Families, pet owners and small shops want to look round a room from a phone, by day and in darkness, and to hear and speak through the same device. They need a small indoor pan-tilt security camera that stands on a shelf or hangs under a ceiling. Many distrust a camera at home, so a person must be able to block the lens by hand, see from across the room that it is blocked, and know that sound has stopped too.

We plan 300,000 a year. Factory cost should stay below 22 US dollars. We assemble and test in our own plant. Our regional suppliers cover sheet metal, turned parts, rubber, plastics, castings, springs, glass, extrusions, coatings, circuit assembly, labels and catalogue electronics.

| Need | Target or limit |
|---|---|
| Base footprint | at most 70 mm across |
| Height in any position | at most 170 mm |
| Mass without cable | at most 300 g |
| Picture | 1080p, at least 100° wide, unobstructed |
| Remote turning | at least 300°, with no blind direction |
| Remote tilting | at least 90° |
| Power lost | holds 1.5 times the worst gravity torque |
| Blocking the lens | 1 to 5 N at the finger |
| Stability | level shelf at every tilt; upright on a 10° slope |
| Knock, when mounted | 30 N at lens height, from behind or the side |
| Hand twist at end of turn | 2 N m |
| Supply | USB-C, 5 V, at most 2 A; plug body 12.35 × 6.5 mm |
| Ceiling fixing | two ISO 7049 ST2.9 screws |
| Room | dry, 0 to 40 °C |

---

**A shutter that decides the shape**

I start with the hand-operated lens block, because it limits everything round the head. Parking the lens in the base needs power and trust in the software. A small slider over the lens can't be read from across a room. I choose a white cover slightly longer than the head, swung by a finger round the head's own axis. The head is an upright cylinder, 44 mm across, with the cover at 26.2 mm radius.

The cover turns 90°, from the front to one side. It is 28.8 mm wide, so when open it spans 33° each way from the side. A fork that holds the head at both sides would balance it well, but its pivot would stand just where the open cover lies. So I carry the head from below on one cranked arm. The crank puts the fixing behind the stem and leaves the middle of the head's underside free for the cover's lower pivot.

The price is an unbalanced head. I estimate 42 N mm about the tilt axis at 55°, to be confirmed by weighing. That moment sizes the motors, the pan bearing and the foot.

**Turning without a slip ring**

The lens sees 115°, so the view closes the circle well before one full turn. A slip ring would give endless turning that nobody asks for, and would cost money. I let the leads twist instead: 14 thin cores pass a 10 mm opening in the pan gear and lie in a loose loop between two cable ties. Stops allow 175° each way. The motor homes against one and counts steps, which saves a sensor.

The pan motor could sit in the base. Only 3.2 mm is free between board and lid, so its 14 mm can would raise the camera by about 10.8 mm, inside the limit but with a longer tipping lever. Riding on the turning carrier, it fits beside the tilt motor at no extra height. Its pinion walks round the fixed gear.

The carrier runs on a flat acetal ring. Hanging from a ceiling would open that joint, so a wave washer presses it shut with 7 N. Even with the whole 2.3 N weight pulling against it, (7 − 2.3) × 21.2 = 100 N mm resists tipping over the ring's outer edge, against 42.

**Holding the head when power fails**

Both axes use the same bought 5 V geared stepper, which serves the cost aim. It gives 50 N mm, and its detent holds 30. Driving the tilt directly fails: gravity and bearing friction need 42 + 15 = 57 N mm. A second stage of 42 to 12 teeth gives 3.5 × 50 = 175 N mm. Unpowered, 3.5 × 30 + 15 = 120 N mm holds the head. The 15 comes from an O-ring pinched round the tilt bush, an estimate to be tested, and it also steadies the head within the gear backlash. Pan uses 56 to 16 teeth, again 3.5.

The tilt sector is one acetal piece with its axle. Flats carry torque through the arm's hub, and crush ribs 0.1 mm tight remove play without close tolerances. Nylon pinions run against the acetal gears.

**An arm that is mostly wire channel**

The stem is 8 × 7.5 mm and must hide a four-core harness, so it is a channel with a loose lid that carries nothing. A 30 N side push at the lens acts 68.5 mm above the stem's foot: 2,055 N mm on a section modulus of about 42 mm³, or 49 MPa. PC-ABS yields near 50, so a moulded arm has no margin. Die-cast zinc yields near 220. The open cheek lets the harness be laid in with its plugs on, and paint matches the arm to the white mouldings.

**Standing still on 60 mm**

The base is 60.2 mm across and its rubber ring bears out to 28.5 mm. The full 234 g gives 2.295 × 28.5 = 65 N mm of righting moment against 42. A 2 mm steel disc in the base supplies 29 g of that. Without it the camera would still stand, but the margin would fall from 23 to 15 N mm, and a smaller tug on the cable would tip it.

For the ceiling, two keyholes take the screws. They slide across the direction of the USB plug, so pulling the plug doesn't unhook the camera. A sprung finger clicks behind each screw.

**Inside the head**

A black frame carries speaker, lens, boards and front panels. The processor's heat passes through a soft pad to an aluminium sheet whose wings lie along the shell. Infrared LEDs shine through their own window; the panel round the lens can then be opaque. The shut cover's top tab presses a switch by 0.9 mm, which acts at 0.3. Software alone could leave the sound on, so the switch itself is to cut the microphone's supply, through a transistor on the front board. The processor is to read the switch too, and turn off the sensor. This circuit isn't in the model yet.

**Making 300,000**

At this volume moulds pay for themselves. The white mouldings and the black frame are PC-ABS, with walls mostly 1.2 to 2.3 mm thick, draft, and 4.2 mm bosses for 2 mm thread-forming screws. The shell uses two slides so that its outside stays a true cylinder for the cover. The base lid and tilt bracket are glass-filled PBT for stiffness. Gears, bush and thrust ring are moulded acetal; windows, bezel and light pipe are polycarbonate. Disc and heat sheet are stamped; foam, pad and foot ring are die-cut. Motors, lens module, processor module, speaker, switch, antenna, washer, O-ring and screws are bought.

Assembly starts with the frame and its boards. The harness goes into the arm, then lid, cap, frame, shell and front panels follow. The hub drops through the housing's slot; sector and bush are squeezed on from its two sides, and the bracket with its motor closes the bearing. The pan drive is built on the lid and screwed up from below. The leads are plugged into the base board and tied in full view, then the cup with its disc closes the base. Foot ring and cover go on last.

**Check against the brief**

Footprint is met at 60.2 mm. Height is met: 148.9 mm upright, and 151.5 mm at worst, tilted back with the cover shut. Mass is met at 234 g. The picture is met at 1080p and 115° if that is the width; across the corners it would leave only about 100°, so the lens order must name the width. The open cover's front edge lies 8 mm behind the bezel's face, outside the view. That the bezel's lip shades no corner is to be tested. Turning is met at 350° and tilting at 110°. Holding is met on the motor's rated detent: 120 / 42 = 2.9.

Finger force is missed in part. I estimate 3.7 N to leave a detent, but up to 6.1 N at the long end of the tolerances, and as little as 0.9 N in mid-swing. The detent needs flatter flanks and the tab more preload, worked out together over the tolerances; the click may soften.

Level stability is met by the moments above. The 10° slope is met: the centre of mass would have to be 28.5 / tan 10° = 162 mm up, above the camera's top.

The knock is missed: the keyholes can let go at about 25 N, as shown below, and the path above them still needs strength and a test. Local peaks in the arm may reach 170 MPa. Cap and carrier may see 45 of their 50 MPa, and the housing's bracket bosses may yield a little at their roots. They need ribs there, and cap and carrier, which also hold the camera overhead, need more section; the sizes have to be worked out. The floor round the keyholes, which carries the same knock when the camera hangs, is part of that test. Until then I count neither a short push nor a lasting one as safe. The twist is missed too, because it can free a keyhole, and is to be tested as a whole once the keyholes lock; the carrier's stop lug takes 2,000 / 24.4 = 82 N, about 28 MPa in bending. The arm's open stem is nearer its limit, at about 2,000 × 1.8 / 39 = 92 MPa of shear where zinc yields near 127, so its local peaks have to be worked out first.

Supply is met: 5 W is 1 A, and the plug opening is 13.2 × 7.3 mm. The ceiling fixing takes the stated screws, but they must be set 29.6 to 29.9 mm apart, a tighter range than anyone drills a ceiling to, so the slots need more play across; the catch force, about 25 N, is to be tested. A 30 N knock along the keyholes beats that, and the twist puts 2,000 / 29.6 = 68 N on one screw, so the camera could drop on someone. Each keyhole needs a lock that only a hand can open; it will take room in the base. Room temperature is to be tested; I expect boards 30 to 35 K above the room. Night view, hearing and speaking aren't shown: LED power and loudness have to be worked out, then tried in a room. The shut cover hides the whole black front, 28.8 mm over 25.2; whether that reads from across the room, and tells people that sound is off, is to be tried with users.

Cost is not shown: parts, moulds and assembly have to be priced against the 22 dollars. Twin motors, twisting leads, homing on stops and few screw types serve it.

Two trade-offs remain. The tilt bearings have 0.2 mm of play over 10.6 mm, so a sideways touch can rock the head's top by about 2 mm each way. Hung on a wall by its keyholes, the camera can't look straight out.

The model that follows still lacks these changes. Keyhole locks, knock path, the microphone's cut-off and the detent's new sizes hold up its release; the detent can then be fine-tuned on the first mouldings.

design.py (build123d, millimetres) builds the pieces and their assembly, and ends with product, the parts list, where each made piece names the folder of its shop programs. Its other words: bodies: what moves as one, the first standing still; joins: how the copies of a body hold; joints: a tree, each at 0 in the pose drawn; holds_by: the pair that keeps a setting, or hand, or load; flexible: thin and springy; stops: copies that meet at the end of a range; couples: gears, screws, belts and cables; followers: pushed along until they touch; cables: drawn only; order: each copy with the way it comes from, and how far; show: about six seconds of the product at work; in_place: wound, tied or threaded where it sits; limbs: a latch, tab or flap that bends as part of its piece; yearly: how many are made in a year; spec: the ratings, loads, sizes and flows of such a product. Part 1 of 2:

FILE: design.py
"""Pan-tilt indoor security camera."""
from math import acos, asin, atan, cos, degrees, pi, radians, sin, sqrt, tan

from build123d import *


# Mouldings and screws
WALL, DRAFT, BOSS_DRAFT, CORE_DRAFT = 1.8, 0.6, 0.8, 1.5
SCREW, PILOT, CLEAR, BOSS, HEAD_ROOM = 2, 1.6, 2.3, 4.2, 4.4  # thread-forming screws and their holes
BOARD_T, TIGHT = 1, 0.08  # circuit boards, and the interference of press fits

# Base
BASE_R, CUP_Z, SEAM_Z, SEAM_GAP = 30.1, 0.5, 17.3, 0.4
FLOOR_Z = 2.2
FOOT_R, FOOT_W, FOOT_T = 28.5, 5, 1
BASE_SCREW_R, BASE_SCREW_ANGLE, BASE_SCREW_Z, POST_D = 19.6, 35, 2.3, 6.8
KEYHOLE_Y, KEYHOLE_L, KEYHOLE_W, KEYHOLE_D = 14.8, 7, 3.2, 6.6  # for two ISO 7049 ST2.9 screws
CATCH_L, CATCH_W, CATCH_THROAT, CATCH_SLIT = 10.5, 3.4, 2.2, 1.1  # a sprung finger at each keyhole
BALLAST_R, BALLAST_T, BALLAST_HOLE, BALLAST_SLOT, BALLAST_BORE, BALLAST_PAD = 27, 2, POST_D + 0.3, 7, 10, 21
BASE_BOARD_R, BASE_BOARD_Z = 27.5, 4.9
BASE_BOARD_TOP = BASE_BOARD_Z + BOARD_T
USB_W, USB_H, USB_DEEP, USB_TONGUE = 8.34, 2.56, 6.2, (6.69, 0.7)  # USB Type-C receptacle opening
USB_Y, USB_Z = 27.6, BASE_BOARD_TOP + USB_H / 2 + 0.3
HARNESS_Y, MOTOR_PLUG_X = 7, 14  # sockets on the board
TIE_LOOP, TIE_T, TIE_W, BOARD_TIE_Y, KEEL_TIE = (3.6, 4), 1, 2.5, 0.3, (-7.5, 26.6)  # cable ties at both ends of the twisting leads
LOOP_Y, LOOP_Z, LOOP_R, BOW_Z, SPARE_AT = 12, 20, 5, 23.5, (-2.4, -22, 25)  # the leads' slack above the pan gear, under the hub, and to the pan motor
RESET_X, RESET_Z = -12, BASE_BOARD_TOP + 1

# Pan drive
LID_R, LID_Z, LID_T, JOURNAL_R, WIRE_HOLE, RIB_T = 21.2, 9.4, 1.4, 12.5, 10, 1.3
RING_R, RING_T, RUN, PLAY, MESH_PLAY = 17.3, 0.9, 0.3, 0.15, 0.05
WASHER_D, WASHER_BORE, WASHER_H, WASHER_T, WASHER_FREE = 32, 27.6, 0.9, 0.25, 1.6  # its 7 N keep the turret on the thrust ring at every tilt
SKIRT_R = JOURNAL_R + PLAY + RING_T
CARRIER_R, CARRIER_Z, CARRIER_T, CARRIER_RIM = 27.3, LID_Z + LID_T + RING_T, 1.6, 6.5
PAN_GEAR_Z, PAN_GEAR_W, PAN_WEB, PAN_SEAT, PAN_SCREW_R = CARRIER_Z + CARRIER_T + RUN, 3, 2.2, 1.4, 8.5
PAN_MODULE, PAN_TEETH, PAN_PINION = 0.6, 56, 16
PAN_X, PAN_MOTOR_Z = -PAN_MODULE * (PAN_TEETH + PAN_PINION) / 2 - MESH_PLAY, 17.2
PAN = 175  # each way; with the lens's 115 degrees the view covers the full circle
SHELF_W, SHELF_T, SHELF_Z = 14, 1.6, LID_Z - RUN
POST_X, POST_Y, POST_Z = 12, 21, 29

# Geared stepper of the 20 mm class; its sizes are estimated
CAN_D, CAN_H, CAN_OFFSET, EAR_PITCH, EAR_W, EAR_T, EAR_PLAY = 20, 14, 6, 25, 5, 0.6, 0.06
SHAFT_D, SHAFT_FLATS, SHAFT_L, SHOULDER = 3, 2, 5.2, 0.7

# Upper housing
RIDGE_Z, ROOF_R, ROOF_SLOPE, ROOF_T = 46.7, 25, 28, 1.6
SLOT_W, SLOT_Z = 8.8, 42.2
PIVOT_Z, LEAN, TILT = 38.5, 16, 55

# Tilt drive
TILT_MODULE, TILT_TEETH, TILT_PINION, SECTOR_TEETH, TILT_SHIFT = 0.5, 42, 12, 14, 0.3
TILT_MOTOR_X, TILT_MOTOR_Z = 11.7, PIVOT_Z - TILT_MODULE * (TILT_TEETH + TILT_PINION) / 2 - MESH_PLAY
AXLE_D, AXLE_FLATS, AXLE_END, KEY_PLAY, TRUNNION_D = 6, 4.6, -8, 0.06, 8
CRUSH, CRUSH_W, CRUSH_L, CRUSH_PITCH = 0.1, 0.4, 2.5, 3  # crush ribs join hub, axle and bush without play
CHEEK_X, SECTOR_X, SECTOR_W, FLANGE_X, FLANGE_D = 6.2, 6.6, 3.2, -8, 11
O_RING, O_RING_SEAT, O_RING_GAP = (9, 1.5), 9.2, 11.7  # two cheeks of the bracket pinch it, and so steady the head within the gears' backlash
BRACKET_Z, BRACKET_T, BRACKET_Y, BRACKET_SCREW_Y = 31.5, 1.6, 11.3, 18.5
THRUST_LEFT, THRUST_RIGHT = -10, TILT_MOTOR_X - BRACKET_T

# Arm, measured from the pivot
ARM_W, STEM, HUB_R, ARM_EDGE = 8, 7.5, 8, 0.8
KNEE_FRONT, KNEE_BACK, CRANK, FLARE = 16.7, 14.8, 25, 11.5
FAN_Y, FAN_BACK, HEEL = 9.5, 23.5, 3
NECK, HEAD_AHEAD = 26.2, 1.2
ARM_WALL, ARM_LID_T, ARM_SCREW_X, ARM_SCREW_Y = 1.8, 1.2, 4.3, 15
ARM_PILOT = 1.8  # the screws' holes are wider in zinc than in plastic
LID_LEG_Y, LID_LEG_W, LID_TAB_X = 12, 1.8, -4.8  # the lid's upper end, and its tab in the cap
CAP_SLOT = (5.6, 3.3)  # passes a 4-way JST SH plug of 5 x 2.8
SLEEVE_R, CAP_SLOT_Y = AXLE_D / 2 + 1.1, FAN_Y + HEAD_AHEAD + 3  # the harness passes round one and through the other

# Head, measured from the middle of the cap's underside
HEAD_R, HEAD_H, CAP_H, LINE = 22, 81.6, 5.9, 0.1
WINDOW_W, GRILLE_TOP, WINDOW_SPLIT, WINDOW_TOP = 25.2, 19.9, 65.2, 78.5
HOLE_D, HOLE_COLUMNS, HOLE_ROWS, HOLE_DX, HOLE_DZ, SPEAKER_Z = 1, 13, 6, 1.85, 1.95, 13.4
LENS_Z, BEZEL_D, BEZEL_Y, APERTURE = 50.3, 13.6, -22.8, 8.3
LIGHT_Z, LIGHT_D, MIC_Z, MIC_D = 63.4, 1.2, 76, 1.2
SHELL_BORE, LUG_Z, LUG_L, LUG_X, LUG_Y = 20.4, 9, 4.8, 10.9, -12.1
FRAME_R, FRAME_T, FRAME_X, FRAME_BACK, FRAME_Z = 19.6, 1.4, 16.3, 10.8, (2.1, 79.6)
PANEL_R = FRAME_R + 0.1
SPEAKER, SPEAKER_MOUTH, SPEAKER_Y, GRILLE_LIP = (15, 18, 7), (12.6, 8.6), -16, (1, 2.5)
BEZEL_SEAT, LIGHT_SEAT, SEAL_Y, SEAL_T = -18.2, -18.6, -15.9, 2
LENS_D, LENS_NOSE, GLASS_D, LENS_THREAD, HOLDER_W, HOLDER_H, HOLDER_PITCH = 10, 7, 6.4, 8, 15, 9, 19  # M8 x 0.35 board lens
MAIN_Y, MAIN_W, MAIN_Z, MAIN_SCREW_X, MAIN_SCREW_Z = -5.5, 28, (11, 61), 11.2, (21.2, 56.3)
FRONT_Y, FRONT_W, FRONT_Z, FRONT_SCREW = -13, 24, (59, 79.3), (8, 62.3)
HARNESS_Z, JUMPER_Z, FLEX_Z, SPEAKER_PLUG, FILTER_PLUG = 15, (69, 55), 36.5, (4, 25), (-4.8, 25)  # sockets on the boards
IR_X, IR_Z, IR_OPENING = 7.2, 71.5, (7.6, 10)
BOOT_D, BOOT_L, BOOT_GAP = 3.6, 2.5, 2  # the microphone's seal, free and squeezed
MODULE, MODULE_Z, CAN_Z, COAX, PAD, PAD_T, PAD_GAP = (18, 22, 2.4), 35.5, -2, (6, 8.5), (14, 14), 1, 0.8
ANTENNA, ANTENNA_Z = (32, 6, 1), 76  # at the back of the head's top, 15 mm from boards and spreader
SPREADER_Y, SPREADER_T, SPREADER_SCREW = MAIN_Y + BOARD_T + MODULE[2] + PAD_GAP, 0.8, (12.3, MODULE_Z)
PLUG_MOUTH, PLUG_MIDDLE = 2.6, 1.5  # a 1 mm pitch socket: its mouth from its middle, and from the board
SPREADER_Z, WING_R, WING_BEND, WING_ANGLES, WING_TIP, WING_GAP = (20, 58), 19.8, 1.2, (6, 36, 67), 1, 6  # its wings lie along the shell
COAX_SLOT_L, COAX_SLOT_W = 3, 5  # in the spreader, over the antenna's MHF1 plug, which stands 2.5 high
SWITCH, PLUNGER_R, SWITCH_X, SWITCH_Z, SWITCH_STROKE = (5, 5, 3.5), 1.5, -6, 76.7, 1.2
PLUNGER_REACH = 1.4  # above the underside of the top tab's root: the shut cover presses it in by 0.9

# Privacy cover
COVER_R, COVER_T, COVER_RIB_R, COVER_HALF, COVER_Z = 26.2, 2.3, 23.2, 14.4, (-2.6, 83.4)
TAB_T, TAB_TIP, TAB_X, RELIEF, SWING = 1.45, 3.3, 18, 18, 90
PIN_D, PIN_PLAY, PIN_H, LEAD_IN = 3.2, 0.15, 2.6, 30
PIN_SLOPE, PIN_SLOPE_Z = 55, 1.2  # the top pivot's lead-in is steep, so that it keeps the eye while a detent lifts the tab
DETENT_R, DETENT_D, DETENT_CONE, STOP_R, STOP_D = 10, 3, (2.8, 0.6, 1.25), 16, 3.5  # the cone holds the tab 0.25 bent
RAMP, RAMP_W, RAMP_END = 22, 2.3, (11.3, -4.5)

UP, DOWN = (Align.CENTER, Align.CENTER, Align.MIN), (Align.CENTER, Align.CENTER, Align.MAX)
SLOPE, PAN_RATIO, TILT_RATIO = tan(radians(DRAFT)), PAN_TEETH / PAN_PINION, TILT_TEETH / TILT_PINION
BASE_SCREWS = [(i * BASE_SCREW_R * cos(radians(BASE_SCREW_ANGLE)), j * BASE_SCREW_R * sin(radians(BASE_SCREW_ANGLE))) for i in (-1, 1) for j in (-1, 1)]
KEYHOLES = [(-KEYHOLE_L / 2, j * KEYHOLE_Y) for j in (-1, 1)]
PAN_SCREWS = [(PAN_SCREW_R * cos(radians(a)), PAN_SCREW_R * sin(radians(a))) for a in (30, 150, 270)]
POSTS = [(i * POST_X, j * POST_Y) for i in (-1, 1) for j in (-1, 1)]
BRACKET_SCREWS = [(0, -BRACKET_SCREW_Y), (0, BRACKET_SCREW_Y)]
LUGS = [(-LUG_X, LUG_Y + LUG_L / 2), (LUG_X, LUG_Y + LUG_L / 2), (0, SHELL_BORE - 0.1 - LUG_L / 2)]
MAIN_SCREWS = [(i * MAIN_SCREW_X, z) for z in MAIN_SCREW_Z for i in (-1, 1)]


def pair(x, y):
    return [(-x, y), (x, y)]


def level(z):
    return Plane.XY.offset(z)


def facing(y):
    """The upright plane at y, seen from the front: it extrudes toward the front."""
    return Plane.XZ.offset(-y)


def turned(*outline):
    """The solid that an outline of (radius, height) sweeps about z."""
    with BuildPart() as body:
        with BuildSketch(Plane.XZ):
            Polygon(*outline, align=None)
        revolve(axis=Axis.Z)
    return body.part


def pilot(deep):
    """A screw's drafted pilot hole, from z = 0 up."""
    mouth = PILOT / 2 + 0.03
    return turned((0, 0), (mouth, 0), (mouth - deep * SLOPE, deep), (0, deep))


def flatted(d, flats):
    with BuildSketch() as section:
        Circle(d / 2)
        Rectangle(flats, d + 1, mode=Mode.INTERSECT)
    return section.sketch


def gear(module, teeth, shift=0, count=None):
    """Involute teeth of 20 degrees, thinned for backlash; count leaves a sector about +x."""
    pitch, angle = module * teeth / 2, radians(20)
    base, root, tip = pitch * cos(angle), pitch + module * (shift - 1.25), pitch + module * (shift + 1)
    start = max(base, root)

    def flank(r, side):
        roll = acos(min(base / r, 1))
        half = (pi / 2 + 2 * shift * tan(angle) - 0.1) / teeth + tan(angle) - angle - tan(roll) + roll
        return r * cos(half), side * r * sin(half)

    with BuildSketch() as tooth:
        with BuildLine():
            for side in (-1, 1):
                ThreePointArc(*[flank(r, side) for r in (start, (2 * start + tip) / 3, tip)])
            Line(flank(tip, -1), flank(tip, 1))
            Polyline(flank(start, -1), flank(root - 0.2, -1), flank(root - 0.2, 1), flank(start, 1))
        make_face()
    count, step = count or teeth, 360 / teeth
    first = -step * (count - 1) / 2 if count < teeth else 0
    with BuildSketch() as wheel:
        Circle(root)
        with PolarLocations(0, count, first, step * count):
            add(tooth.sketch)
    return wheel.sketch


# ---- Base


def make_base_cup():
    top = SEAM_Z - SEAM_GAP / 2
    with BuildPart() as cup:
        with BuildSketch(level(top)):
            Circle(BASE_R)
        extrude(amount=CUP_Z - top, taper=DRAFT)
        fillet(cup.edges().sort_by(Axis.Z)[0], 0.5)
        with BuildSketch(level(top)):
            Circle(BASE_R - WALL)
        extrude(amount=FLOOR_Z - top, taper=DRAFT, mode=Mode.SUBTRACT)
        fillet(cup.edges().filter_by(GeomType.CIRCLE).filter_by_position(Axis.Z, FLOOR_Z - 0.1, FLOOR_Z + 0.1), 0.6)
        with BuildSketch(level(FOOT_T)):  # seat of the foot ring
            Circle(FOOT_R + 0.2)
            Circle(FOOT_R - FOOT_W - 0.2, mode=Mode.SUBTRACT)
        extrude(amount=-FOOT_T, mode=Mode.SUBTRACT)
        with Locations(level(FLOOR_Z)), Locations(*BASE_SCREWS):
            Cylinder(POST_D / 2, BASE_BOARD_Z - FLOOR_Z, align=UP)
        with Locations(level(BASE_SCREW_Z)), Locations(*BASE_SCREWS):
            Cylinder(HEAD_ROOM / 2, BASE_SCREW_Z, align=DOWN, mode=Mode.SUBTRACT)
            Cylinder(CLEAR / 2, BASE_BOARD_Z, align=UP, mode=Mode.SUBTRACT)
        with BuildSketch():
            add(keyhole())
            mirror(about=Plane.XZ)
        extrude(amount=FLOOR_Z, mode=Mode.SUBTRACT)
        add(ports(), mode=Mode.SUBTRACT)
    return cup.part


def keyhole():
    """It lies across the USB plug's way. One side is a finger whose barb clicks behind the screw; both free it at about 25 N."""
    side, tip = -KEYHOLE_W / 2, -0.6 * KEYHOLE_L
    back, barb = side - CATCH_W, -side - CATCH_THROAT
    with BuildSketch() as hole:
        with Locations((-KEYHOLE_L / 2, 0)):
            SlotCenterToCenter(KEYHOLE_L, KEYHOLE_W)
        with Locations((-KEYHOLE_L, 0)):
            Circle(KEYHOLE_D / 2)
        for start, y in ((0, side + CATCH_SLIT / 2), (tip - CATCH_SLIT, back - CATCH_SLIT / 2)):
            with Locations(((start + CATCH_L) / 2, y)):
                RectangleRounded(CATCH_L - start, CATCH_SLIT, 0.5)
        with Locations((tip, back - CATCH_SLIT / 2)):
            Rectangle(CATCH_SLIT, CATCH_W + CATCH_SLIT, align=(Align.MAX, Align.MIN))
        with Locations((0, side)):
            Rectangle(KEYHOLE_W, CATCH_SLIT, align=(Align.CENTER, Align.MIN))
        Polygon((tip, side), (-0.15, side), (-1.35, barb), (-1.9, barb), align=None, mode=Mode.SUBTRACT)
    return Pos(0, KEYHOLE_Y) * hole.sketch


def ports():
    with BuildPart() as openings:  # for a USB Type-C plug body of 12.35 x 6.5, and the set-up pin
        with BuildSketch(facing(BASE_R - 6)):
            with Locations((0, USB_Z)):
                RectangleRounded(13.2, 7.3, 2)
            with Locations((RESET_X, RESET_Z)):
                Circle(1)
        extrude(amount=-20)
    return openings.part


def make_foot_ring():
    with BuildPart() as ring:
        Cylinder(FOOT_R, FOOT_T, align=UP)
        Cylinder(FOOT_R - FOOT_W, FOOT_T, align=UP, mode=Mode.SUBTRACT)
    return ring.part


def make_ballast():
    with BuildPart() as ballast:
        with BuildSketch():
            Circle(BALLAST_R)
            with Locations(*BASE_SCREWS):
                Circle(BALLAST_HOLE / 2, mode=Mode.SUBTRACT)
            with Locations(*KEYHOLES):
                SlotCenterToCenter(KEYHOLE_L, BALLAST_SLOT, mode=Mode.SUBTRACT)
            Circle(BALLAST_BORE / 2, mode=Mode.SUBTRACT)
        extrude(amount=BALLAST_T)
    return ballast.part


def make_ballast_pad():
    return flat_ring(BALLAST_BORE, BALLAST_PAD, PAD_T)


def make_base_board():
    with BuildPart() as board:
        with BuildSketch():
            Circle(BASE_BOARD_R)
            with Locations(*BASE_SCREWS):
                Circle(CLEAR / 2, mode=Mode.SUBTRACT)
            with Locations(*KEYHOLES):  # the mounting screws' heads touch no copper
                SlotCenterToCenter(KEYHOLE_L, KEYHOLE_D, mode=Mode.SUBTRACT)
            with Locations(*pair((TIE_LOOP[0] + TIE_T) / 2, BOARD_TIE_Y)):
                SlotCenterToCenter(TIE_W, TIE_T + 0.2, rotation=90, mode=Mode.SUBTRACT)
        extrude(amount=BOARD_T)
    return board.part


def make_cable_tie():
    wide, deep = TIE_LOOP
    with BuildPart() as tie:
        with BuildSketch():
            with Locations((0, deep / 2)):
                RectangleRounded(wide + 2 * TIE_T, deep + 2 * TIE_T, TIE_T)
                Rectangle(wide, deep, mode=Mode.SUBTRACT)
        extrude(amount=TIE_W / 2, both=True)
        with Locations((wide / 2, deep + TIE_T)):
            Box(3.5, 3, 4.5, align=(Align.MIN, Align.MAX, Align.CENTER))
    return tie.part


def make_usb_socket():
    with BuildPart() as socket:  # USB Type-C receptacle
        with BuildSketch():
            SlotOverall(USB_W + 0.6, USB_H + 0.6)
        extrude(amount=6.8)
        with BuildSketch():
            SlotOverall(USB_W, USB_H)
            Rectangle(*USB_TONGUE, mode=Mode.SUBTRACT)
        extrude(amount=USB_DEEP, mode=Mode.SUBTRACT)
    return socket.part


def make_usb_plug():
    with BuildPart() as plug:  # USB Type-C plug; its contacts and latches grip the tongue
        with BuildSketch(level(USB_DEEP)):
            SlotOverall(8.25, 2.4)
            Rectangle(*(size - TIGHT / 2 for size in USB_TONGUE), mode=Mode.SUBTRACT)
        extrude(amount=-6.65)
        with BuildSketch(level(USB_DEEP - 6.65)):
            RectangleRounded(12, 6.4, 2)
        extrude(amount=-14)
        with BuildSketch(plug.faces().sort_by(Axis.Z)[0]):
            Circle(2.5)
        extrude(amount=6, taper=8)
    return plug.part


# ---- Pan drive


def stop_block(inner, outer, at):
    """A sector that is as wide as half the angle which the pan leaves out."""
    half = radians(180 - PAN) / 2
    with BuildSketch() as block:
        Polygon(*[(r * cos(a), r * sin(a)) for r, a in ((inner, -half), (outer, -half), (outer, half), (inner, half))], align=None, rotation=at)
    return block.sketch


def make_base_lid():
    top, under, foot, chord = LID_Z + LID_T, PAN_GEAR_Z - LID_T, BASE_BOARD_TOP + RUN, KEYHOLE_Y - (KEYHOLE_D + RIB_T) / 2
    with BuildPart() as lid:
        add(turned((WIRE_HOLE / 2, PAN_GEAR_Z), (WIRE_HOLE / 2, under), (JOURNAL_R - LID_T, under), (JOURNAL_R - LID_T, LID_Z - RUN),
                   (LID_R - 1.5, LID_Z - RUN), (LID_R - 1, LID_Z), (LID_R, LID_Z), (LID_R, top), (JOURNAL_R, top), (JOURNAL_R, PAN_GEAR_Z)))
        fillet(lid.edges().filter_by(GeomType.CIRCLE).group_by(SortBy.RADIUS)[0].sort_by(Axis.Z)[0], LID_T / 2)
        # A ring under the thrust ring and two ribs beside the journal join the four bosses, and wall off the keyholes from the leads.
        add(turned((BASE_SCREW_R - RIB_T / 2, foot), (BASE_SCREW_R + RIB_T / 2, foot), (BASE_SCREW_R + RIB_T / 2 + 0.1, top), (BASE_SCREW_R - RIB_T / 2 - 0.1, top)))
        for long, end, draft in ((2 * BASE_SCREWS[-1][0], foot, DRAFT), (WIRE_HOLE - 1, under, 0)):
            with BuildSketch(level(LID_Z)):
                with Locations((0, -chord), (0, chord)):
                    Rectangle(long, RIB_T)
            extrude(amount=end - LID_Z, taper=draft)
        for reach, high in ((CARRIER_R, SHELF_T), (LID_R, SHELF_T + RUN)):  # a shelf carries the stop along its whole length
            with BuildSketch(level(SHELF_Z - SHELF_T)):
                Circle(reach)
                Circle(LID_R - SHELF_T, mode=Mode.SUBTRACT)
                Rectangle(SHELF_W, BASE_R, align=(Align.CENTER, Align.MAX), mode=Mode.INTERSECT)
            extrude(amount=high)
        with BuildSketch(level(SHELF_Z)):
            add(stop_block(LID_R - 1, CARRIER_R - 0.1, 270))
        extrude(amount=top - SHELF_Z)
        for places, start, end in ((BASE_SCREWS, LID_Z, BASE_BOARD_TOP), (PAN_SCREWS, under, LID_Z - 0.7)):
            with BuildSketch(level(start)):
                with Locations(*places):
                    Circle(BOSS / 2)
            extrude(amount=end - start, taper=BOSS_DRAFT)
        for places, mouth in ((BASE_SCREWS, level(BASE_BOARD_TOP)), (PAN_SCREWS, level(PAN_GEAR_Z).reverse())):
            with Locations(*[Pos(x, y) * mouth.location for x, y in places]):
                add(pilot(5), mode=Mode.SUBTRACT)
    return lid.part


def flat_ring(bore, outside, thick):
    return turned((bore / 2, 0), (outside / 2, 0), (outside / 2, thick), (bore / 2, thick))


def make_thrust_ring():
    return flat_ring(2 * (RING_R + PLAY), 2 * LID_R, RING_T)

def make_pan_gear():
    with BuildPart() as wheel:
        with BuildSketch():
            add(gear(PAN_MODULE, PAN_TEETH))
            Circle(WIRE_HOLE / 2, mode=Mode.SUBTRACT)
        extrude(amount=PAN_GEAR_W)
        with Locations((0, 0, PAN_WEB)):
            Cylinder(PAN_MODULE * (PAN_TEETH / 2 - 4), PAN_GEAR_W, align=UP, mode=Mode.SUBTRACT)
        fillet(wheel.edges().filter_by_position(Axis.Z, PAN_WEB - 0.01, PAN_WEB + 0.01).sort_by(SortBy.LENGTH)[-1], 0.5)
        fillet(wheel.edges().filter_by_position(Axis.Z, PAN_WEB - 0.01, PAN_WEB + 0.01).sort_by(SortBy.LENGTH)[0], 1)  # the leads slide on this rim
        with Locations(level(PAN_SEAT)), Locations(*PAN_SCREWS):
            Cylinder(HEAD_ROOM / 2, PAN_GEAR_W, align=UP, mode=Mode.SUBTRACT)
            Cylinder(CLEAR / 2, PAN_SEAT, align=DOWN, mode=Mode.SUBTRACT)
        with BuildSketch():  # the carrier turns on this skirt, which so sets the depth of the mesh
            Circle(SKIRT_R)
            Circle(JOURNAL_R + PLAY, mode=Mode.SUBTRACT)
        extrude(amount=-CARRIER_T - RING_T)
    return wheel.part

def pinion(module, teeth, shift, end):
    with BuildPart() as wheel:
        with BuildSketch(level(SHOULDER)):
            add(gear(module, teeth, shift))
            add(flatted(SHAFT_D - TIGHT, SHAFT_FLATS - TIGHT), mode=Mode.SUBTRACT)
        extrude(amount=end - SHOULDER)
    return wheel.part


def make_pan_pinion():
    return pinion(PAN_MODULE, PAN_PINION, 0, PAN_MOTOR_Z - PAN_GEAR_Z)


def make_tilt_pinion():
    return pinion(TILT_MODULE, TILT_PINION, TILT_SHIFT, SHAFT_L)


def ears(play=0):
    """The stepper's mounting plate, about the middle of its can."""
    with BuildSketch() as plate:
        SlotCenterToCenter(EAR_PITCH, EAR_W + play)
    return plate.sketch


def make_carrier():
    top, seat, can = CARRIER_Z + CARRIER_T, PAN_GEAR_Z - WASHER_H, PAN_X + CAN_OFFSET
    bosses = [(can, j * EAR_PITCH / 2) for j in (-1, 1)]
    with BuildPart() as carrier:
        with BuildSketch(level(CARRIER_Z)):
            Circle(CARRIER_R)
            Circle(WASHER_D / 2 + 0.2, mode=Mode.SUBTRACT)
            with Locations((PAN_X, 0)):  # room for the motor's shaft
                Circle(SHAFT_D / 2 + 0.5, mode=Mode.SUBTRACT)
            with Locations(*POSTS):
                Circle(POST_D / 2 + 0.2)
        extrude(amount=CARRIER_T)
        with BuildSketch(level(seat)):  # the hub seats the wave washer and centres the thrust ring
            Circle(RING_R)
            Circle(SKIRT_R + PLAY, mode=Mode.SUBTRACT)
        extrude(amount=-CARRIER_T)
        with BuildSketch(level(top)):  # a stiffening rim, open at the pinion
            Circle(CARRIER_R - RUN)
            Circle(CARRIER_R - RUN - CARRIER_T, mode=Mode.SUBTRACT)
            with Locations((-CARRIER_R, 0)):
                Rectangle(CARRIER_R, PAN_MODULE * (PAN_PINION + 3), mode=Mode.SUBTRACT)
        extrude(amount=CARRIER_RIM, taper=BOSS_DRAFT)
        for places, d, end in ((POSTS, POST_D + 0.4, POST_Z + 1), (bosses, BOSS, PAN_MOTOR_Z)):
            with BuildSketch(level(top)):
                with Locations(*places):
                    Circle(d / 2)
            extrude(amount=end - top, taper=BOSS_DRAFT)
        with BuildSketch(level(top)):  # nests round the motor's ears set the centre distance
            with Locations(*bosses):
                Circle(EAR_W / 2 + 1.1)
            Rectangle(2 * CARRIER_R, EAR_PITCH + 1.4, mode=Mode.SUBTRACT)
        extrude(amount=PAN_MOTOR_Z + EAR_T + RUN - top, taper=DRAFT)
        with BuildSketch(level(PAN_MOTOR_Z)):
            with Locations((can, 0)):
                add(ears(EAR_PLAY), rotation=90)
        extrude(amount=1, mode=Mode.SUBTRACT)
        with Locations(level(POST_Z)), Locations(*POSTS):  # sockets that centre the upper housing's bosses
            Cylinder(BOSS / 2 + 0.07, 1, align=UP, mode=Mode.SUBTRACT)
        with BuildSketch(level(CARRIER_Z)):
            with Locations(*POSTS):
                Circle(HEAD_ROOM / 2 + 0.25)
        extrude(amount=POST_Z - CARRIER_T - CARRIER_Z, taper=DRAFT, mode=Mode.SUBTRACT)
        for places, d in ((POSTS, CLEAR), (bosses, PILOT)):
            with Locations(*places):
                Cylinder(d / 2, POST_Z, align=UP, mode=Mode.SUBTRACT)
        with BuildSketch(level(CARRIER_Z)):
            add(stop_block(LID_R + 0.4, CARRIER_R - 0.1, 90))
        extrude(amount=LID_Z + RUN - CARRIER_Z)
    return carrier.part


def make_wave_washer():
    wave = (WASHER_H + 0.2 - WASHER_T) / 2  # drawn 0.2 into the gear that it presses on
    rims = [Edge.make_spline([(r * cos(a), r * sin(a), wave + wave * cos(3 * a)) for a in (radians(10 * i) for i in range(36))], periodic=True)
            for r in (WASHER_BORE / 2, WASHER_D / 2)]
    with BuildPart() as washer:
        extrude(Face.make_surface_from_curves(*rims), amount=WASHER_T, dir=(0, 0, 1))
    return washer.part


def make_stepper():
    with BuildPart() as motor:
        with Locations((0, -CAN_OFFSET)):
            Cylinder(CAN_D / 2, CAN_H, align=DOWN)
        fillet(motor.edges().sort_by(Axis.Z)[0], 0.8)
        with BuildSketch():
            with Locations((0, -CAN_OFFSET)):
                add(ears())
            with Locations(*pair(EAR_PITCH / 2, -CAN_OFFSET)):
                Circle(CLEAR / 2, mode=Mode.SUBTRACT)
        extrude(amount=-EAR_T)
        with Locations((0, -CAN_OFFSET - CAN_D / 2, -2)):  # wire cover
            Box(8, 2.4, CAN_H - 4, align=DOWN)
        Cylinder(3, 0.5, align=UP)
        Cylinder(SHAFT_D / 2 + 0.03, 10, mode=Mode.SUBTRACT)
    return motor.part


def make_stepper_shaft():
    with BuildPart() as shaft:
        with BuildSketch(level(SHOULDER)):
            Circle(SHAFT_D / 2)
        extrude(amount=-5.6)
        with BuildSketch(level(SHOULDER)):
            add(flatted(SHAFT_D, SHAFT_FLATS))
        extrude(amount=SHAFT_L - SHOULDER)
    return shaft.part


# ---- Upper housing and tilt drive


def dome(side, roof):
    """The upper housing's body, less so much at its side and under its roof."""
    a, r, foot = radians(ROOF_SLOPE), ROOF_R - roof, SEAM_Z + SEAM_GAP / 2
    y, z = r * sin(a), RIDGE_Z - ROOF_R + r * cos(a)
    far, eaves = BASE_R + 1, z - (BASE_R + 1 - y) * tan(a)
    with BuildPart() as body:
        with BuildSketch(level(foot)):
            Circle(BASE_R - side)
        extrude(amount=RIDGE_Z + 1 - foot, taper=DRAFT)
        with BuildSketch(Plane.YZ):
            with BuildLine():
                ThreePointArc((-y, z), (0, RIDGE_Z - roof), (y, z))
                Polyline((y, z), (far, eaves), (far, 0), (-far, 0), (-far, eaves), (-y, z))
            make_face()
        extrude(amount=far, both=True, mode=Mode.INTERSECT)
    return body.part


def trough(width, half, draft_from):
    """A drafted prism across the ridge, from half of its outline in (y, z)."""
    with BuildPart() as body:
        with BuildSketch(Plane.YZ):
            Polygon(*half, (half[-1][0], RIDGE_Z + 1), (-half[-1][0], RIDGE_Z + 1), *[(-y, z) for y, z in half[::-1]], align=None)
        extrude(amount=width, both=True)
        with BuildSketch(level(draft_from)):
            Rectangle(width, 2 * BASE_R)
        extrude(amount=RIDGE_Z, taper=-DRAFT, mode=Mode.INTERSECT)
    return body.part


def slot():
    """The arm's slot. The stem lies on its sloping ends at full tilt."""
    a, mouth = radians(TILT), HUB_R + 0.4
    on_stem = lambda y: PIVOT_Z + y / tan(a) - STEM / 2 / sin(a)
    knee = (SLOT_Z - on_stem(0)) * tan(a)
    return trough(SLOT_W, [(mouth, PIVOT_Z), (mouth, on_stem(mouth)), (knee, SLOT_Z), (BASE_R / 2 + 2, SLOT_Z)], PIVOT_Z)


def make_upper_housing():
    with BuildPart() as inside:
        add(trough(2 * CHEEK_X, [(HUB_R + 1.5, PIVOT_Z), (HUB_R + 4.5, SLOT_Z - ROOF_T), (BASE_R / 2 + 2, SLOT_Z - ROOF_T)], PIVOT_Z))
        for places, z, deep in ((POSTS, POST_Z, 7.5), (BRACKET_SCREWS, BRACKET_Z + BRACKET_T, 5)):
            with BuildSketch(level(z)):
                with Locations(*places):
                    Circle(BOSS / 2)
            extrude(amount=SLOT_Z - z, taper=-BOSS_DRAFT)
            with Locations(level(z)), Locations(*places):
                add(pilot(deep), mode=Mode.SUBTRACT)
        with Locations(Plane.YZ), Locations((0, PIVOT_Z)):
            Cylinder(TRUNNION_D / 2 + 0.1, 3 * CHEEK_X, mode=Mode.SUBTRACT)
        add(dome(WALL / 2, ROOF_T / 2), mode=Mode.INTERSECT)
    with BuildPart() as housing:
        add(dome(0, 0))
        fillet([e for e in housing.faces().sort_by(SortBy.AREA)[-1].edges() if e.bounding_box().min.Z > SEAM_Z + 1], 1)
        add(dome(WALL, ROOF_T), mode=Mode.SUBTRACT)
        add(inside.part)
        add(slot(), mode=Mode.SUBTRACT)
    return housing.part


def make_tilt_bracket():
    left, floor, ear_z = THRUST_LEFT - BRACKET_T, BRACKET_Z + BRACKET_T, TILT_MOTOR_Z + CAN_OFFSET
    middle, long, wide = (left + TILT_MOTOR_X) / 2, TILT_MOTOR_X - left, 2 * (BRACKET_Y + BRACKET_T)
    top, tip = PIVOT_Z + 2.5, BRACKET_SCREW_Y + 1
    with BuildPart() as gussets:  # from the box out to both screws
        with BuildSketch(level(floor)):
            with Locations(*pair(BOSS / 2 + 1.2, 0)):
                Rectangle(1.3, 2 * tip + 1)
        extrude(amount=PIVOT_Z - floor, taper=DRAFT)
        with BuildSketch(Plane.YZ):
            Polygon((-tip, floor), (tip, floor), (tip, floor + 1.5), (wide / 2, PIVOT_Z), (-wide / 2, PIVOT_Z), (-tip, floor + 1.5), align=None)
        extrude(amount=BOSS, both=True, mode=Mode.INTERSECT)
    with BuildPart() as bracket:
        with BuildSketch(level(top)):  # a box whose end walls keep sector and bush on the hub
            with Locations((middle - 0.5, 0)):
                Rectangle(long + 1, wide)
        extrude(amount=BRACKET_Z - top, taper=-DRAFT)
        split(bisect_by=Plane.YZ.offset(TILT_MOTOR_X), keep=Keep.BOTTOM)
        with BuildSketch(level(BRACKET_Z)):
            RectangleRounded(9, 2 * BRACKET_SCREW_Y + 6, 3)
            with Locations((TILT_MOTOR_X / 2 - 1.5, 0)):
                Rectangle(TILT_MOTOR_X + 3, EAR_PITCH + BOSS + 1)
            with Locations(*BRACKET_SCREWS):
                Circle(CLEAR / 2, mode=Mode.SUBTRACT)
        extrude(amount=BRACKET_T)
        add(gussets.part)
        with BuildSketch(level(BRACKET_Z)):  # wells for bush, hub and sector, between the saddles
            grow = SLOPE * (PIVOT_Z - BRACKET_Z)
            for a, b in ((THRUST_LEFT, -CHEEK_X), (-SLOT_W / 2, SLOT_W / 2), (CHEEK_X, THRUST_RIGHT)):
                with Locations(((a + b) / 2, 0)):
                    Rectangle(b - a - 2 * grow, 2 * BRACKET_Y)
        extrude(amount=11, taper=-DRAFT, mode=Mode.SUBTRACT)
        with BuildSketch(Plane.XZ):  # the end walls stand higher, with a lead-in
            Polygon((THRUST_LEFT + 0.1, PIVOT_Z), (THRUST_RIGHT - 0.1, PIVOT_Z), (THRUST_RIGHT, top - 0.8), (THRUST_RIGHT + 0.5, top),
                    (THRUST_LEFT - 0.6, top), (THRUST_LEFT, top - 1), align=None)
        extrude(amount=wide, both=True, mode=Mode.SUBTRACT)
        with BuildSketch(Plane.YZ.offset(THRUST_LEFT - 0.5)):  # cheeks that pinch the O-ring, with a lead-in
            inner, outer = O_RING_GAP / 2, O_RING_GAP / 2 + BRACKET_T
            for side in (-1, 1):
                Polygon(*[(side * y, z) for y, z in ((inner - grow, BRACKET_Z), (outer + grow, BRACKET_Z), (outer - 0.03, top), (inner + 0.6, top),
                                                     (inner + SLOPE, PIVOT_Z + 1))][::side], align=None)
        extrude(amount=1 - CHEEK_X - THRUST_LEFT)
        with Locations(level(PIVOT_Z)):
            Box(2 * SECTOR_X, wide, top - PIVOT_Z, align=UP, mode=Mode.SUBTRACT)
        with Locations(Plane.YZ), Locations((0, PIVOT_Z)):
            Cylinder(TRUNNION_D / 2 + 0.1, 2 * SECTOR_X, mode=Mode.SUBTRACT)
        with BuildSketch(level(BRACKET_Z)):  # a keel under the saddle keeps the pinion on its shaft, and carries the cable tie
            with Locations((CHEEK_X, 0)):
                Rectangle(CHEEK_X - SLOT_W / 2 - 0.1, wide, align=(Align.MAX, Align.CENTER))
        extrude(amount=TILT_MOTOR_Z - 1.2 - BRACKET_Z, taper=DRAFT)
        add(tie_eyes(), mode=Mode.SUBTRACT)
        with BuildSketch(Plane.YZ.offset(TILT_MOTOR_X)):  # bosses for the motor's ears
            with Locations(*pair(EAR_PITCH / 2, ear_z)):
                Circle(BOSS / 2)
                Rectangle(BOSS, floor - ear_z, align=(Align.CENTER, Align.MIN))
        extrude(amount=-6.2)
        with Locations(Plane.YZ.offset(THRUST_RIGHT + 0.2)), Locations(*pair(EAR_PITCH / 2 - 0.6, ear_z)):  # nests round the ears set the centre distance
            Box(2.6, EAR_W + 2.2, BRACKET_T + EAR_T, align=UP)
        with BuildSketch(Plane.YZ.offset(TILT_MOTOR_X)):
            with Locations((0, ear_z)):
                add(ears(EAR_PLAY))
        extrude(amount=1, mode=Mode.SUBTRACT)
        with Locations(Plane.YZ.offset(TILT_MOTOR_X)), Locations(*pair(EAR_PITCH / 2, ear_z)):
            Cylinder(PILOT / 2, 5.2, align=DOWN, mode=Mode.SUBTRACT)
    return bracket.part


def tie_eyes():
    with BuildPart() as eyes:
        with Locations(Plane.YZ.offset(SLOT_W / 2)), Locations(KEEL_TIE), Locations(*pair((TIE_LOOP[0] + TIE_T) / 2, 0)):
            Box(TIE_T + 0.4, TIE_W + 0.5, TILT_MOTOR_X, align=UP)
    return eyes.part


def crush_ribs(start, outer, inner):
    """Two ribs at each flat of the axle and one at each round side, from x = start; their faces lie so much over the axle's sizes."""
    with BuildPart() as ribs:
        with BuildSketch(Plane.YZ.offset(start)):
            with Locations((0, -CRUSH_PITCH / 2), (0, CRUSH_PITCH / 2)):
                Rectangle(TRUNNION_D, CRUSH_W)
            Rectangle(CRUSH_W, TRUNNION_D)
            add(flatted(AXLE_D + outer, AXLE_FLATS + outer), mode=Mode.INTERSECT)
            add(flatted(AXLE_D + inner, AXLE_FLATS + inner), mode=Mode.SUBTRACT)
        extrude(amount=CRUSH_L)
    return ribs.part


def make_tilt_sector():
    """The sector, its trunnion and the flatted axle, which slides through the hub by hand and is squeezed home over its ribs."""
    across = lambda x: Plane((x, 0, 0), (0, 0, -1), (1, 0, 0))
    end = THRUST_RIGHT - PLAY
    with BuildPart() as sector:
        with BuildSketch(across(SECTOR_X)):
            add(gear(TILT_MODULE, TILT_TEETH, -TILT_SHIFT, SECTOR_TEETH))
            fan = radians(180 * (SECTOR_TEETH - 0.2) / TILT_TEETH)
            Polygon((0, 0), *[(2 * HUB_R * cos(a), 2 * HUB_R * sin(a)) for a in (-fan, 0, fan)], align=None, mode=Mode.INTERSECT)
            Circle(TRUNNION_D / 2 + 0.8)
        extrude(amount=SECTOR_W)
        with BuildSketch(across(ARM_W / 2)):
            Circle(TRUNNION_D / 2)
        extrude(amount=end - ARM_W / 2)
        with BuildSketch(across(ARM_W / 2)):
            add(flatted(AXLE_D, AXLE_FLATS), rotation=90)
        extrude(amount=AXLE_END - ARM_W / 2)
        chamfer(sector.faces().sort_by(Axis.X)[0].edges(), 0.4)
        add(crush_ribs(ARM_W / 2 - CRUSH_L, KEY_PLAY + CRUSH, 0))
        for x, d, deep in ((end, 4.4, ARM_W / 2 + 1.5 - end), (AXLE_END, 2.6, ARM_W / 2 + 1.5 - AXLE_END)):  # cored from both ends
            with BuildSketch(across(x)):
                Circle(d / 2)
            extrude(amount=deep, taper=DRAFT, mode=Mode.SUBTRACT)
    return sector.part


def make_tilt_bush():
    with BuildPart() as bush:
        with Locations(Plane.YZ.offset(FLANGE_X)):
            Cylinder(O_RING_SEAT / 2, FLANGE_X - THRUST_LEFT - PLAY, align=DOWN)
            Cylinder(FLANGE_D / 2, -FLANGE_X - SECTOR_X, align=UP)
            Cylinder(TRUNNION_D / 2, -FLANGE_X - ARM_W / 2, align=UP)
        with BuildSketch(Plane.YZ):
            add(flatted(AXLE_D + KEY_PLAY, AXLE_FLATS + KEY_PLAY))
        extrude(amount=THRUST_LEFT, mode=Mode.SUBTRACT)
        add(crush_ribs(-SECTOR_X - CRUSH_L, KEY_PLAY, -CRUSH))  # under the flange, so that the journal stays round
    return bush.part


def make_o_ring():
    with BuildPart() as ring:
        Torus(sum(O_RING) / 2, O_RING[1] / 2)
    return ring.part


# ---- Arm


def crank_under(y):
    return KNEE_BACK + (y - STEM / 2) * tan(radians(CRANK))


def crank_over(y):
    return KNEE_FRONT + (y + STEM / 2) * tan(radians(CRANK))


def fan_plan():
    with BuildSketch() as plan:
        wide = ARM_W / 2 + (FAN_BACK - STEM / 2) * tan(radians(FLARE))
        Polygon((ARM_W / 2, -STEM), (ARM_W / 2, STEM / 2), (wide, FAN_BACK), (-wide, FAN_BACK), (-ARM_W / 2, STEM / 2), (-ARM_W / 2, -STEM), align=None)
        fillet(plan.vertices().group_by(Axis.Y)[-1], 1.2)
    return plan.sketch


def arm_body():
    with BuildPart() as hub:
        with Locations(Plane.YZ):
            Cylinder(HUB_R, ARM_W)
        fillet(hub.edges().filter_by(GeomType.CIRCLE), ARM_EDGE / 2)
    with BuildPart() as body:
        with BuildSketch(Plane.YZ) as side:
            Polygon((-STEM / 2, 0), (STEM / 2, 0), (STEM / 2, KNEE_BACK), (FAN_BACK, crank_under(FAN_BACK)), (FAN_BACK, NECK + HEEL),
                    (FAN_Y, NECK + HEEL), (FAN_Y, crank_over(FAN_Y)), (-STEM / 2, KNEE_FRONT), align=None)
            for corner, r in (((-STEM / 2, KNEE_FRONT), 1.4), ((FAN_Y, crank_over(FAN_Y)), 2.5)):
                fillet(side.vertices().sort_by_distance((*corner, 0))[0], r)
        extrude(amount=FAN_BACK, both=True)
        with BuildSketch():
            add(fan_plan())
        extrude(amount=NECK + HEEL, mode=Mode.INTERSECT)
        front = [e for e in body.edges() if abs(e.center().X) > 1 and 0 < e.center().Z < NECK + HEEL - 0.1 and e.center().Y < FAN_Y + 0.1
                 and e.center().Z > crank_over(e.center().Y) - 0.6]
        fillet(front + [e for e in body.edges().filter_by(Axis.Z) if e.center().Z < KNEE_BACK], ARM_EDGE)
        with Locations((0, -HEAD_AHEAD, NECK)):  # the cap's seat
            Cylinder(HEAD_R + 0.05, HEEL, align=UP, mode=Mode.SUBTRACT)
        add(hub.part)
    return body.part


def channel(wall):
    """Side view of the wire channel with so much wall round it."""
    end, slant = LID_LEG_Y + LID_LEG_W / 2 + ARM_WALL - 0.35 - wall, wall / cos(radians(CRANK))
    with BuildSketch() as way:
        half = STEM / 2 - wall
        Polygon((-half, 0), (half, 0), (half, crank_under(half) + slant), (end, crank_under(end) + slant), (end, crank_over(end) - slant),
                (-half, crank_over(-half) - slant), align=None)
        Circle(HUB_R - wall)
        with Locations((0, -HUB_R)):  # the harness leaves under the hub
            Rectangle(6 - 2 * wall, 4)
    return way.sketch


def arm_lid_room(play=0):
    """The cheek is open from the hub up to the cap's seat, so that the harness is laid in from the side with its plugs on."""
    with BuildPart() as room:
        with BuildSketch(Plane.YZ.offset(ARM_LID_T - ARM_W / 2)):
            add(channel(ARM_WALL - 0.35 + play))
            with Locations((LID_LEG_Y, crank_under(LID_LEG_Y) + 1.5 * ARM_WALL)):
                Rectangle(LID_LEG_W - 2 * play, STEM, align=(Align.CENTER, Align.MIN))
        extrude(amount=-3 * ARM_W)
    return room.part


def wire_channel():
    with BuildPart() as way:
        with BuildSketch(Plane.YZ.offset(ARM_LID_T - ARM_W / 2)):
            add(channel(ARM_WALL))
            Circle(SLEEVE_R, mode=Mode.SUBTRACT)
        extrude(amount=ARM_W - ARM_LID_T - ARM_WALL, taper=CORE_DRAFT)
        fillet(way.faces().sort_by(Axis.X)[-1].edges(), 0.35)
    return way.part


def fan_hollow():
    with BuildPart() as hollow:
        with BuildSketch(level(NECK)):
            add(offset(fan_plan(), -ARM_WALL, mode=Mode.PRIVATE))
            with Locations((0, FAN_Y + ARM_WALL)):
                Rectangle(FAN_BACK, 9, align=(Align.CENTER, Align.MIN), mode=Mode.INTERSECT)
            with Locations(*pair(ARM_SCREW_X + 1, ARM_SCREW_Y)):
                SlotCenterToCenter(2, BOSS, mode=Mode.SUBTRACT)
        extrude(amount=-9, taper=CORE_DRAFT)
        split(bisect_by=Plane((0, STEM / 2, KNEE_BACK), z_dir=(0, -sin(radians(CRANK)), cos(radians(CRANK)))).offset(ARM_WALL))
        with Locations(level(NECK)), Locations(*pair(ARM_SCREW_X, ARM_SCREW_Y)):
            Cylinder(ARM_PILOT / 2, 4.8, align=DOWN)
    return hollow.part


def make_arm():
    with BuildPart() as arm:
        add(arm_body())
        for room in (arm_lid_room(), wire_channel(), fan_hollow()):
            add(room, mode=Mode.SUBTRACT)
        with BuildSketch(Plane.YZ):
            add(flatted(AXLE_D + KEY_PLAY, AXLE_FLATS + KEY_PLAY))
        extrude(amount=ARM_W, both=True, mode=Mode.SUBTRACT)
    return arm.part


def make_arm_lid():
    """It only covers the harness: the bush traps its lower end, the cap its tab."""
    with BuildPart() as lid:
        add(arm_body())
        add(arm_lid_room(0.1), mode=Mode.INTERSECT)
        with Locations((LID_TAB_X, LID_LEG_Y, NECK)):
            Box(ARM_LID_T - ARM_W / 2 - LID_TAB_X, LID_LEG_W - 0.2, WALL - RUN, align=(Align.MIN, Align.CENTER, Align.MIN))
        with BuildSketch(Plane.YZ):
            add(flatted(AXLE_D + 0.2, AXLE_FLATS + 0.2))
        extrude(amount=-ARM_W, mode=Mode.SUBTRACT)
    return lid.part

# ---- Head


def make_head_cap():
    bore, top = HEAD_R - WALL, LUG_Z + BOSS / 2
    with BuildPart() as lips:  # in both sides of the shell
        add(turned((SHELL_BORE - 1.35, WALL), (SHELL_BORE - 0.07, WALL), (SHELL_BORE - 0.07, CAP_H + 2), (SHELL_BORE - 0.3, CAP_H + 2.5), (SHELL_BORE - 1.25, CAP_H + 2.5)))
        with BuildSketch(level(WALL)):
            Rectangle(2 * HEAD_R, 16)
        extrude(amount=top, taper=BOSS_DRAFT, mode=Mode.INTERSECT)
    with BuildPart() as ribs:  # lead the head's weight and knocks from the frame's lugs to the arm
        with BuildSketch(level(WALL)):
            for side in (-1, 1):
                Polygon(*[(side * x, y) for x, y in ((9.6, LUG_Y + 3), (10.8, LUG_Y + 3), (7.3, HEAD_R), (6.1, HEAD_R))][::side], align=None)
            with Locations((0, FAN_Y + HEAD_AHEAD + 0.4)):  # across the front edge of the arm's seat
                Rectangle(16, 1.4)
        extrude(amount=LUG_Z - WALL, taper=DRAFT)
        Cylinder(SHELL_BORE - 0.1, top, align=UP, mode=Mode.INTERSECT)
    with BuildPart() as cap:
        with BuildSketch(level(CAP_H)):
            Circle(HEAD_R)
        extrude(amount=-CAP_H, taper=DRAFT)
        fillet(cap.edges().sort_by(Axis.Z)[0], 0.4)
        with BuildSketch(level(CAP_H)):
            Circle(bore)
        extrude(amount=WALL - CAP_H, taper=DRAFT, mode=Mode.SUBTRACT)
        add([lips.part, ribs.part])
        with BuildSketch(level(WALL)):  # lugs for frame and shell
            with Locations(*LUGS):
                Rectangle(BOSS, LUG_L + 2 * SLOPE * (LUG_Z - WALL))
        extrude(amount=top - WALL, taper=DRAFT)
        with Locations(*[facing(y) * Pos(x, LUG_Z) for x, y in LUGS]):
            Cylinder(PILOT / 2, LUG_L + 1, mode=Mode.SUBTRACT)
        socket = COVER_Z[0] + TAB_T - 0.05  # of the cover's pivot, with a lead-in
        add(turned((0, 0), (0, socket), (TAB_TIP - 0.9, socket), (TAB_TIP - 0.1, socket + 0.8 * tan(radians(LEAD_IN))), (TAB_TIP - 0.1, 0)))
        Cylinder(PIN_D / 2 + PIN_PLAY, WALL, align=DOWN, mode=Mode.SUBTRACT)
        with BuildSketch():  # for the arm's screws, the harness and the lid's tab
            with Locations(*pair(ARM_SCREW_X, ARM_SCREW_Y + HEAD_AHEAD)):
                Circle(CLEAR / 2)
            with Locations((0, CAP_SLOT_Y)):
                RectangleRounded(*CAP_SLOT, 0.6)
            with Locations((LID_TAB_X - 0.05, LID_LEG_Y + HEAD_AHEAD)):
                Rectangle(-LID_TAB_X, LID_LEG_W, align=(Align.MIN, Align.CENTER))
        extrude(amount=WALL, mode=Mode.SUBTRACT)
    return cap.part


def window_opening():
    with BuildPart() as opening:
        with BuildSketch(facing(-14.5)):
            Rectangle(WINDOW_W + LINE, WINDOW_TOP + LINE / 2, align=(Align.CENTER, Align.MIN))
        extrude(amount=HEAD_R)
    return opening.part


def make_head_shell():
    foot, roof = CAP_H + LINE, HEAD_H - WALL
    edge = TAB_ANGLE + degrees(asin((TAB_TIP + STOP_D / 2 + 0.04) / STOP_R))
    with BuildPart() as shell:
        with BuildSketch(level(foot)):
            Circle(HEAD_R)
        extrude(amount=HEAD_H - foot)
        fillet(shell.edges().sort_by(Axis.Z)[-1], 0.4)
        with BuildSketch(level(foot)):
            Circle(SHELL_BORE)
        extrude(amount=roof - foot, taper=0.55, mode=Mode.SUBTRACT)
        add(window_opening(), mode=Mode.SUBTRACT)
        with Locations(level(HEAD_H)):  # pivot, stops and detents of the cover
            add(turned((0, 0), (2.6, 0), (2.6, 0.5), (PIN_D / 2, 0.5), (PIN_D / 2, PIN_H), (0, PIN_H)))
            with Locations(Location((PIN_D / 2, 0, PIN_SLOPE_Z), (0, PIN_SLOPE, 0))):  # the tab rides up this slope
                Box(PIN_D, PIN_D + 1, PIN_D, align=(Align.MAX, Align.CENTER, Align.MIN), mode=Mode.SUBTRACT)
            with PolarLocations(STOP_R, 2, edge, -SWING - 2 * edge, endpoint=True):
                Cylinder(STOP_D / 2, 1.5, align=UP)
            with PolarLocations(DETENT_R, 2, 0, -SWING, endpoint=True):
                Cone(*DETENT_CONE, align=UP)
            with Locations((SWITCH_X, FRONT_Y + BOARD_T + SWITCH[2] / 2)):
                Cylinder(PLUNGER_R + 0.3, WALL, align=DOWN, mode=Mode.SUBTRACT)
        with Locations(facing(HEAD_R) * Pos(0, LUG_Z)):  # countersunk
            add(turned((0, 0), (2, 0), (2, 0.1), (CLEAR / 2, 0.95), (CLEAR / 2, 3), (0, 3)), mode=Mode.SUBTRACT)
    return shell.part


def frame_body(wall):
    """The frame's U-shaped body, less so much wall."""
    front = FRAME_X - wall - SLOPE * (FRAME_R + FRAME_BACK)
    with BuildPart() as body:
        with BuildSketch():
            Polygon((front, -FRAME_R), (FRAME_X - wall, FRAME_BACK), (wall - FRAME_X, FRAME_BACK), (-front, -FRAME_R), align=None)
            with BuildSketch(mode=Mode.INTERSECT):
                Circle(FRAME_R - wall)
                Rectangle(2 * HEAD_R, HEAD_R, align=(Align.CENTER, Align.MIN))
        extrude(amount=HEAD_H)
    return body.part


def make_frame():
    posts = [(MAIN_SCREWS, MAIN_Y), (pair(*FRONT_SCREW), FRONT_Y), (pair(*SPREADER_SCREW), SPREADER_Y)]
    with BuildPart() as frame:
        add(frame_body(0))
        add([frame_body(FRAME_T), frame_notches()], mode=Mode.SUBTRACT)
        for places, y, d in [(p, y, BOSS) for p, y in posts] + [(pair(LUG_X, LUG_Z), LUG_Y, HEAD_ROOM + 2), ([(0, LENS_Z)], SEAL_Y, BEZEL_D + 2.4),
                                                                 ([(0, LIGHT_Z)], FRONT_Y - 2.5, 5), ([(0, MIC_Z)], FRONT_Y - BOOT_GAP / 2, BOOT_D + 2)]:
            with BuildSketch(facing(y)):
                with Locations(*places):
                    Circle(d / 2)
            extrude(amount=FRAME_R + y, taper=-BOSS_DRAFT)
        for x, z, y in [(x, z, y) for p, y in posts[::2] for x, z in p]:  # ribs tie the long bosses to the sides
            with BuildSketch(facing(y - 0.5)):
                with Locations((x * 1.2, z)):
                    Rectangle(3, 1)
            extrude(amount=FRAME_R + y, taper=-DRAFT)
        with BuildSketch(facing(SPEAKER_Y + 1.5)):
            with Locations((0, SPEAKER_Z)):
                Rectangle(SPEAKER[0] + 3.6, SPEAKER[1] + 2.4)
        extrude(amount=6, taper=-DRAFT)
        with BuildSketch(facing(FRONT_Y - RUN)):  # four lugs centre the lens holder behind the bezel
            with Locations((0, LENS_Z)), PolarLocations(HOLDER_W / 2 + 0.7, 4):
                Rectangle(1.3, 5)
        extrude(amount=FRAME_R + FRONT_Y, taper=-DRAFT)
        with BuildSketch(facing(MAIN_Y - HOLDER_H + 0.6)):
            with Locations((0, LENS_Z)):
                Rectangle(HOLDER_W, HOLDER_W)
        extrude(amount=-0.7, taper=-LEAD_IN, mode=Mode.SUBTRACT)
        add(frame_body(0), mode=Mode.INTERSECT)
        with BuildSketch(facing(FRAME_BACK)):
            with Locations((0, sum(FRAME_Z) / 2)):
                Rectangle(2 * HEAD_R, FRAME_Z[1] - FRAME_Z[0])
        extrude(amount=2 * HEAD_R, taper=DRAFT, mode=Mode.INTERSECT)
        for places, y in posts:
            with Locations(facing(y)), Locations(*places):
                add(pilot(7), mode=Mode.SUBTRACT)
        with Locations(facing(SPEAKER_Y) * Pos(0, SPEAKER_Z)):
            Box(SPEAKER[0] + 0.2, SPEAKER[1] + 0.2, SPEAKER[2], align=DOWN, mode=Mode.SUBTRACT)
        with Locations(facing(FRONT_Y) * Pos(0, MIC_Z)):
            Cylinder(BOOT_D / 2, BOOT_GAP, align=UP, mode=Mode.SUBTRACT)
        add(frame_openings(), mode=Mode.SUBTRACT)
    return frame.part


def frame_notches():
    """Where the spreader's wings and the antenna pass through the frame's sides."""
    with BuildPart() as notches:
        for y, z, high in ((SPREADER_Y - 0.5, sum(SPREADER_Z) / 2, SPREADER_Z[1] - SPREADER_Z[0] + 1), (FRAME_BACK - ANTENNA[1], ANTENNA_Z, ANTENNA[2] + 0.04)):
            with BuildSketch(facing(y)):
                with Locations((0, z)):
                    Rectangle(2 * HEAD_R, high)
            extrude(amount=y - HEAD_R, taper=-DRAFT)
    return notches.part


def frame_openings():
    """What passes through the frame's front: sound, light, lens and screws."""
    with BuildPart() as openings:
        for y, places, size in ((SPEAKER_Y, [(0, SPEAKER_Z)], SPEAKER_MOUTH), (FRONT_Y - 1, pair(IR_X, IR_Z), IR_OPENING)):
            with BuildSketch(facing(y)):
                with Locations(*places):
                    RectangleRounded(*size, 1)
            extrude(amount=8, taper=-DRAFT)
        for y, places, d in ((SEAL_Y, [(0, LENS_Z)], LENS_D + 1), (BEZEL_SEAT, [(0, LENS_Z)], BEZEL_D + 0.1),
                             (FRONT_Y - 2.5, [(0, LIGHT_Z)], 2.2), (LIGHT_SEAT, [(0, LIGHT_Z)], 3.2), (FRONT_Y - BOOT_GAP, [(0, MIC_Z)], MIC_D),
                             (LUG_Y, pair(LUG_X, LUG_Z), CLEAR), (LUG_Y - FRAME_T, pair(LUG_X, LUG_Z), HEAD_ROOM),
                             (SPREADER_Y - 7 - FRAME_T, pair(*SPREADER_SCREW), 2)):
            with BuildSketch(facing(y)):
                with Locations(*places):
                    Circle(d / 2)
            extrude(amount=9, taper=-DRAFT)
    return openings.part


def panel(low, high, outer=HEAD_R):
    with BuildPart() as body:
        with BuildSketch(level(low + LINE / 2)):
            Circle(outer)
            Circle(PANEL_R, mode=Mode.SUBTRACT)
            Rectangle(WINDOW_W - LINE, HEAD_R + 1, align=(Align.CENTER, Align.MAX), mode=Mode.INTERSECT)
        extrude(amount=high - low - LINE)
    return body.part
